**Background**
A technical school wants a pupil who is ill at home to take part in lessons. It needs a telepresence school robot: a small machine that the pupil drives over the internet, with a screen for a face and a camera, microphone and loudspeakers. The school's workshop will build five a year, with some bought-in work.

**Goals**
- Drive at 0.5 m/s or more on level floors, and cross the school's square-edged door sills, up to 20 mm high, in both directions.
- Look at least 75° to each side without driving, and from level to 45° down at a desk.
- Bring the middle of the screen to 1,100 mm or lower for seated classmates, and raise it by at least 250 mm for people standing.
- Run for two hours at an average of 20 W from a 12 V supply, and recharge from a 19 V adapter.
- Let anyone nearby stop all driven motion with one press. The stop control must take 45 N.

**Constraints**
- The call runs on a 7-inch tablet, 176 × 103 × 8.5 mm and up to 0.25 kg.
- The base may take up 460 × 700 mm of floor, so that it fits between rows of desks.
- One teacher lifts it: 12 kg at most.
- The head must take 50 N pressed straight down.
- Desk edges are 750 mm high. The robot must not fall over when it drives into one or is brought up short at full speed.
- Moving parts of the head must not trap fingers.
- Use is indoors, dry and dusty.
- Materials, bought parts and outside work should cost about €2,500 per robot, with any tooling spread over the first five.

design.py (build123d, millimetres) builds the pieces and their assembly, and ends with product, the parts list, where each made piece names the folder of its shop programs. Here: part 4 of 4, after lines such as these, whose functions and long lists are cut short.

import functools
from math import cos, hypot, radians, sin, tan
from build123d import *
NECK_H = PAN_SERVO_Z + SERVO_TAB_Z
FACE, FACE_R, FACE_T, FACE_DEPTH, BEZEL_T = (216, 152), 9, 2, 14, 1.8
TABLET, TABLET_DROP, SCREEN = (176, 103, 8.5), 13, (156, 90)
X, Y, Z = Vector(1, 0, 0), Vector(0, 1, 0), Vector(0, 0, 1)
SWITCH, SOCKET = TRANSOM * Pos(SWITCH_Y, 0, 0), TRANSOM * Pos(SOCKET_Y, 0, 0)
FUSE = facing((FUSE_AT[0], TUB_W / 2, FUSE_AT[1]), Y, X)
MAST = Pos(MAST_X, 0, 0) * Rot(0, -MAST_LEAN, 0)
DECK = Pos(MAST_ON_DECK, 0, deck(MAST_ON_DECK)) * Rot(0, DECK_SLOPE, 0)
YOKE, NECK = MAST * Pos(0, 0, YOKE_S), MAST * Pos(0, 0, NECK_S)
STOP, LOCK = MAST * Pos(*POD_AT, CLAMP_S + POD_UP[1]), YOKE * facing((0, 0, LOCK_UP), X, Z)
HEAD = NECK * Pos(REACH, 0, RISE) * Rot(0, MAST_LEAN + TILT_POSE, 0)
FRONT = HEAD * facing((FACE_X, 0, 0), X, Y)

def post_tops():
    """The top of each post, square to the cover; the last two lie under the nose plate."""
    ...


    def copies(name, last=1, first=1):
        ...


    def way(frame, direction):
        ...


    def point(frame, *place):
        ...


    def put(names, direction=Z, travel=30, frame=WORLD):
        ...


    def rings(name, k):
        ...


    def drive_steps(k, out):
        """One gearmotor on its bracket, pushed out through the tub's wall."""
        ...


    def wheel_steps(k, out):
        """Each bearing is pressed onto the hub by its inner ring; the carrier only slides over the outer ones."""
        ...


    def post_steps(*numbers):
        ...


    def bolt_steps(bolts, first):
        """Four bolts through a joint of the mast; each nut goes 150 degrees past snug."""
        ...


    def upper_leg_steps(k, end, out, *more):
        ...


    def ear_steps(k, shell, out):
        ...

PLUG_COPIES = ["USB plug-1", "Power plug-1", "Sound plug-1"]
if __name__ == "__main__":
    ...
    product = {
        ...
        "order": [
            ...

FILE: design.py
            put("@chassis", Z, 260), put(copies("Tub screw", 6), -Z),
            {"group": "skid", "steps": [put("Sill skid-1"), put(copies("Skid insert", 2), Z, 10)]}, put("@skid", -Z, 110), put(copies("Skid screw", 2), Z, 15),
            *drive_steps(1, Y), *drive_steps(2, -Y), *wheel_steps(1, Y), *wheel_steps(2, -Y),
            put("Control board-1", Z, 200), put(copies("Board screw", 4)),
            *(step for part, ring, frame in (("Main switch-1", "Switch nut-1", SWITCH), ("Charging socket-1", "Socket nut-1", SOCKET), ("Fuse holder-1", "Fuse nut-1", FUSE))
              for step in (put(part, Z, 45, frame), put(ring, -Z, 36, frame))),
            {"group": "tray", "steps": [put("Battery tray-1"), put(copies("Tray insert", 4), -Z, 10), put(copies("Tray insert", 6, 5), Z, 10), put("Battery pad-1")]},
            put("@tray", Z, 200), put(copies("Tray screw", 4), -Z), put("Battery-1", Z, 120), put("Battery strap-1", Z, 120), put(copies("Strap screw", 2), Z, 15),
            *post_steps(1, 2, 3),
            {"group": "nose", "steps": [put("Nose plate-1"), put("Deck gasket-1", Z, 20, DECK)]}, put("@nose", Z, 400, MAST), put(copies("Cover screw", 7, 6), Z, 15, DECK),
            *upper_leg_steps(2, "Cord guide-1", -Y), {"put": ["Cable tie-1"], "in_place": "tied"}, *upper_leg_steps(1, "Leg end-1", Y, put("Grommet-1", X, 10, MAST)),
            {"group": "stop", "steps": [put("Stop clamp-1"), put("Stop button-1", Z, 35, MAST), put("Stop nut-1", -Z, 42, MAST)]},
            put(copies("Leg clamp", 3, 2), -X, 20, MAST), put("Leg clamp-1", X, 20, MAST), put("@stop", X, 20, MAST),
            *bolt_steps(copies("Long clamp bolt", 8, 5), 5), *bolt_steps(copies("Short clamp bolt", 4), 13),
            {"group": "yoke", "steps": [put("Yoke-1"), put(copies("Lock insert", 2), X, 10, MAST)]},
            put("@yoke", Z, 130, MAST), *bolt_steps(copies("Long clamp bolt", 12, 9), 9),
            {"group": "collar", "steps": [put("Column collar-1"), put("Collar insert-1", X, 10, MAST), put("Collar insert-2", -X, 10, MAST)]},
            put("Column-1", Z, 135, MAST), {"put": ["@collar"], "path": [way(MAST, -Z * 15), way(MAST, X * 40)]},
            put("Collar screw-1", X, 10, MAST), put("Collar screw-2", -X, 10, MAST),
            put("Shoe-1", X, 20, MAST), put("Shoe spring-1", X, 20, MAST),
            {"group": "lock", "steps": [put("Lock plate-1"), put("Lock nut-1", -X, 10, MAST)]}, put("@lock", X, 10, MAST), put(copies("Lock screw", 2), X, 15, MAST),
            put("Thumb screw-1", X, 25, MAST), put("Buffer-1", Z, 50, MAST), put("Column cap-1", Z, 45, MAST),
            # The spline screw goes in on the bench; the socket's wires are drawn through the coupler's window just before the pan drive is lowered.
            {"group": "neck", "steps": [
                put("Neck-1"), put(copies("Neck insert", 4), Z, 10, MAST), put(rings("Pan", 1), -Z, 10, MAST), put("Pan post-1", -Z, 30, MAST),
                put("Pan spacer-1", Z, 45, MAST), put(rings("Pan", 2), Z, 45, MAST), put("Head socket-1", -Z, 10, MAST),
                {"group": "pan drive", "steps": [put("Pan coupler-1"), put("Coupler bush-1", X, 10, MAST), put("Servo horn-1", Z, 10, MAST), put(copies("Coupler screw", 2), Z, 15, MAST),
                                                 put(["Servo-1", "Servo shaft-1"], Z, 20, MAST), put("Spline screw-1", -Z, 30, MAST)]},
                put("@pan drive", Z, 40, MAST), put(copies("Servo screw", 4), Z, 30, MAST), put("Coupler set screw-1", X, 30, MAST), put("Cord plug-1", -Z, 10, MAST)]},
            put("@neck", Z, 90, MAST), put("Post screw-1", X, 15, MAST), put("Post screw-2", Y, 15),
            {"group": "arm", "steps": [
                put("Tilt arm-1"), put("Idler insert-1", -Y, 10), put(["Servo-2", "Servo shaft-2"], Y, 35), put(copies("Servo screw", 8, 5), Y, 20),
                put("Servo horn-2", Y, 10),
                {"group": "fork", "steps": [put("Fork-1"), put(copies("Fork insert", 4), X, 10, HEAD), put("Head board-1", -X, 90, HEAD), put(copies("Head board screw", 4), -X, 15, HEAD)]},
                put("@fork", X, 60, HEAD), put(copies("Horn screw", 4), Y, 15), put("Spline screw-2", Y, 15),
                put("Idler spacer-1", -Y, 15), put(rings("Idler", 1), -Y, 10), put("Idler screw-1", -Y, 20), put("Balance spring-1", -Y, 15)]},
            put("@arm", (Z + X / 5).normalized(), 45, MAST), put(copies("Arm screw", 4), Z, 40, MAST),
            {"group": "face", "steps": [put("Face plate-1"), put(copies("Bezel insert", 4), X, 10, HEAD), put("Camera-1", -X, 30, HEAD), put(copies("Camera screw", 4), -X, 15, HEAD),
                                        put(["Microphone-1", "Microphone boot-1"], X, 15, HEAD)]},
            put("@face", X, 30, HEAD), put(copies("Fork screw", 4), X, 20, HEAD),
            *ear_steps(1, "Left shell", Y), *ear_steps(2, "Right shell", -Y), put(copies("Shell screw", 6), X, 20, HEAD),
            put("Foam ring-1", X, 20, HEAD),
            {"group": "tablet", "steps": [put("Tablet-1"), put(PLUG_COPIES[:2], -Y, 20), put(PLUG_COPIES[2], Y, 20)]}, put("@tablet", X, 20, HEAD),
            {"group": "bezel", "steps": [put("Bezel-1"), put("Window-1", -X, 20, HEAD)]}, put("@bezel", X, 25, HEAD), put(copies("Bezel screw", 4), X, 15, HEAD),
            # With its five screws out, the cover lifts along the mast and comes away to the rear; battery and board then lie open from above.
            {"put": ["Cover-1"], "path": [way(MAST, Z * 150), [-620, 0, 0]]}, *(put(f"Cover screw-{k}", Z, 15, top) for k, top in enumerate(post_tops()[:-2], 1))],
        "show": [{"move": {"roll": 500}, "seconds": 1.5}, {"move": {"head pan": -75, "head tilt": -12}, "seconds": 1},
                 {"move": {"head pan": 60, "head tilt": 35}, "seconds": 1.3}, {"move": {"mast lock": 360, "head pan": 0, "head tilt": -10}, "seconds": 0.7},
                 {"move": {"mast slide": -280}, "seconds": 1}, {"move": {"mast lock": 0, "head pan": -40}, "seconds": 0.5}, {"move": {"roll": 150}, "seconds": 1}],
        "tools": [{"on": "Face plate-1", "at": point(FRONT, 0, -TABLET_DROP, FACE_DEPTH), "payload_kg": 0.25}],
        "spec": {"grams": 9000, "size": [None, None, 1405], "volts": 12, "watts": 20, "run_hours": 2,
                 "loads": [{"on": "Neck-1", "newtons": 50, "way": way(MAST, -Z), "at": point(NECK, 0, 0, NECK_H)},
                           {"on": "Stop button-1", "newtons": 45, "way": way(MAST, -Z), "at": point(STOP, 0, 0, 22)}]},
    }
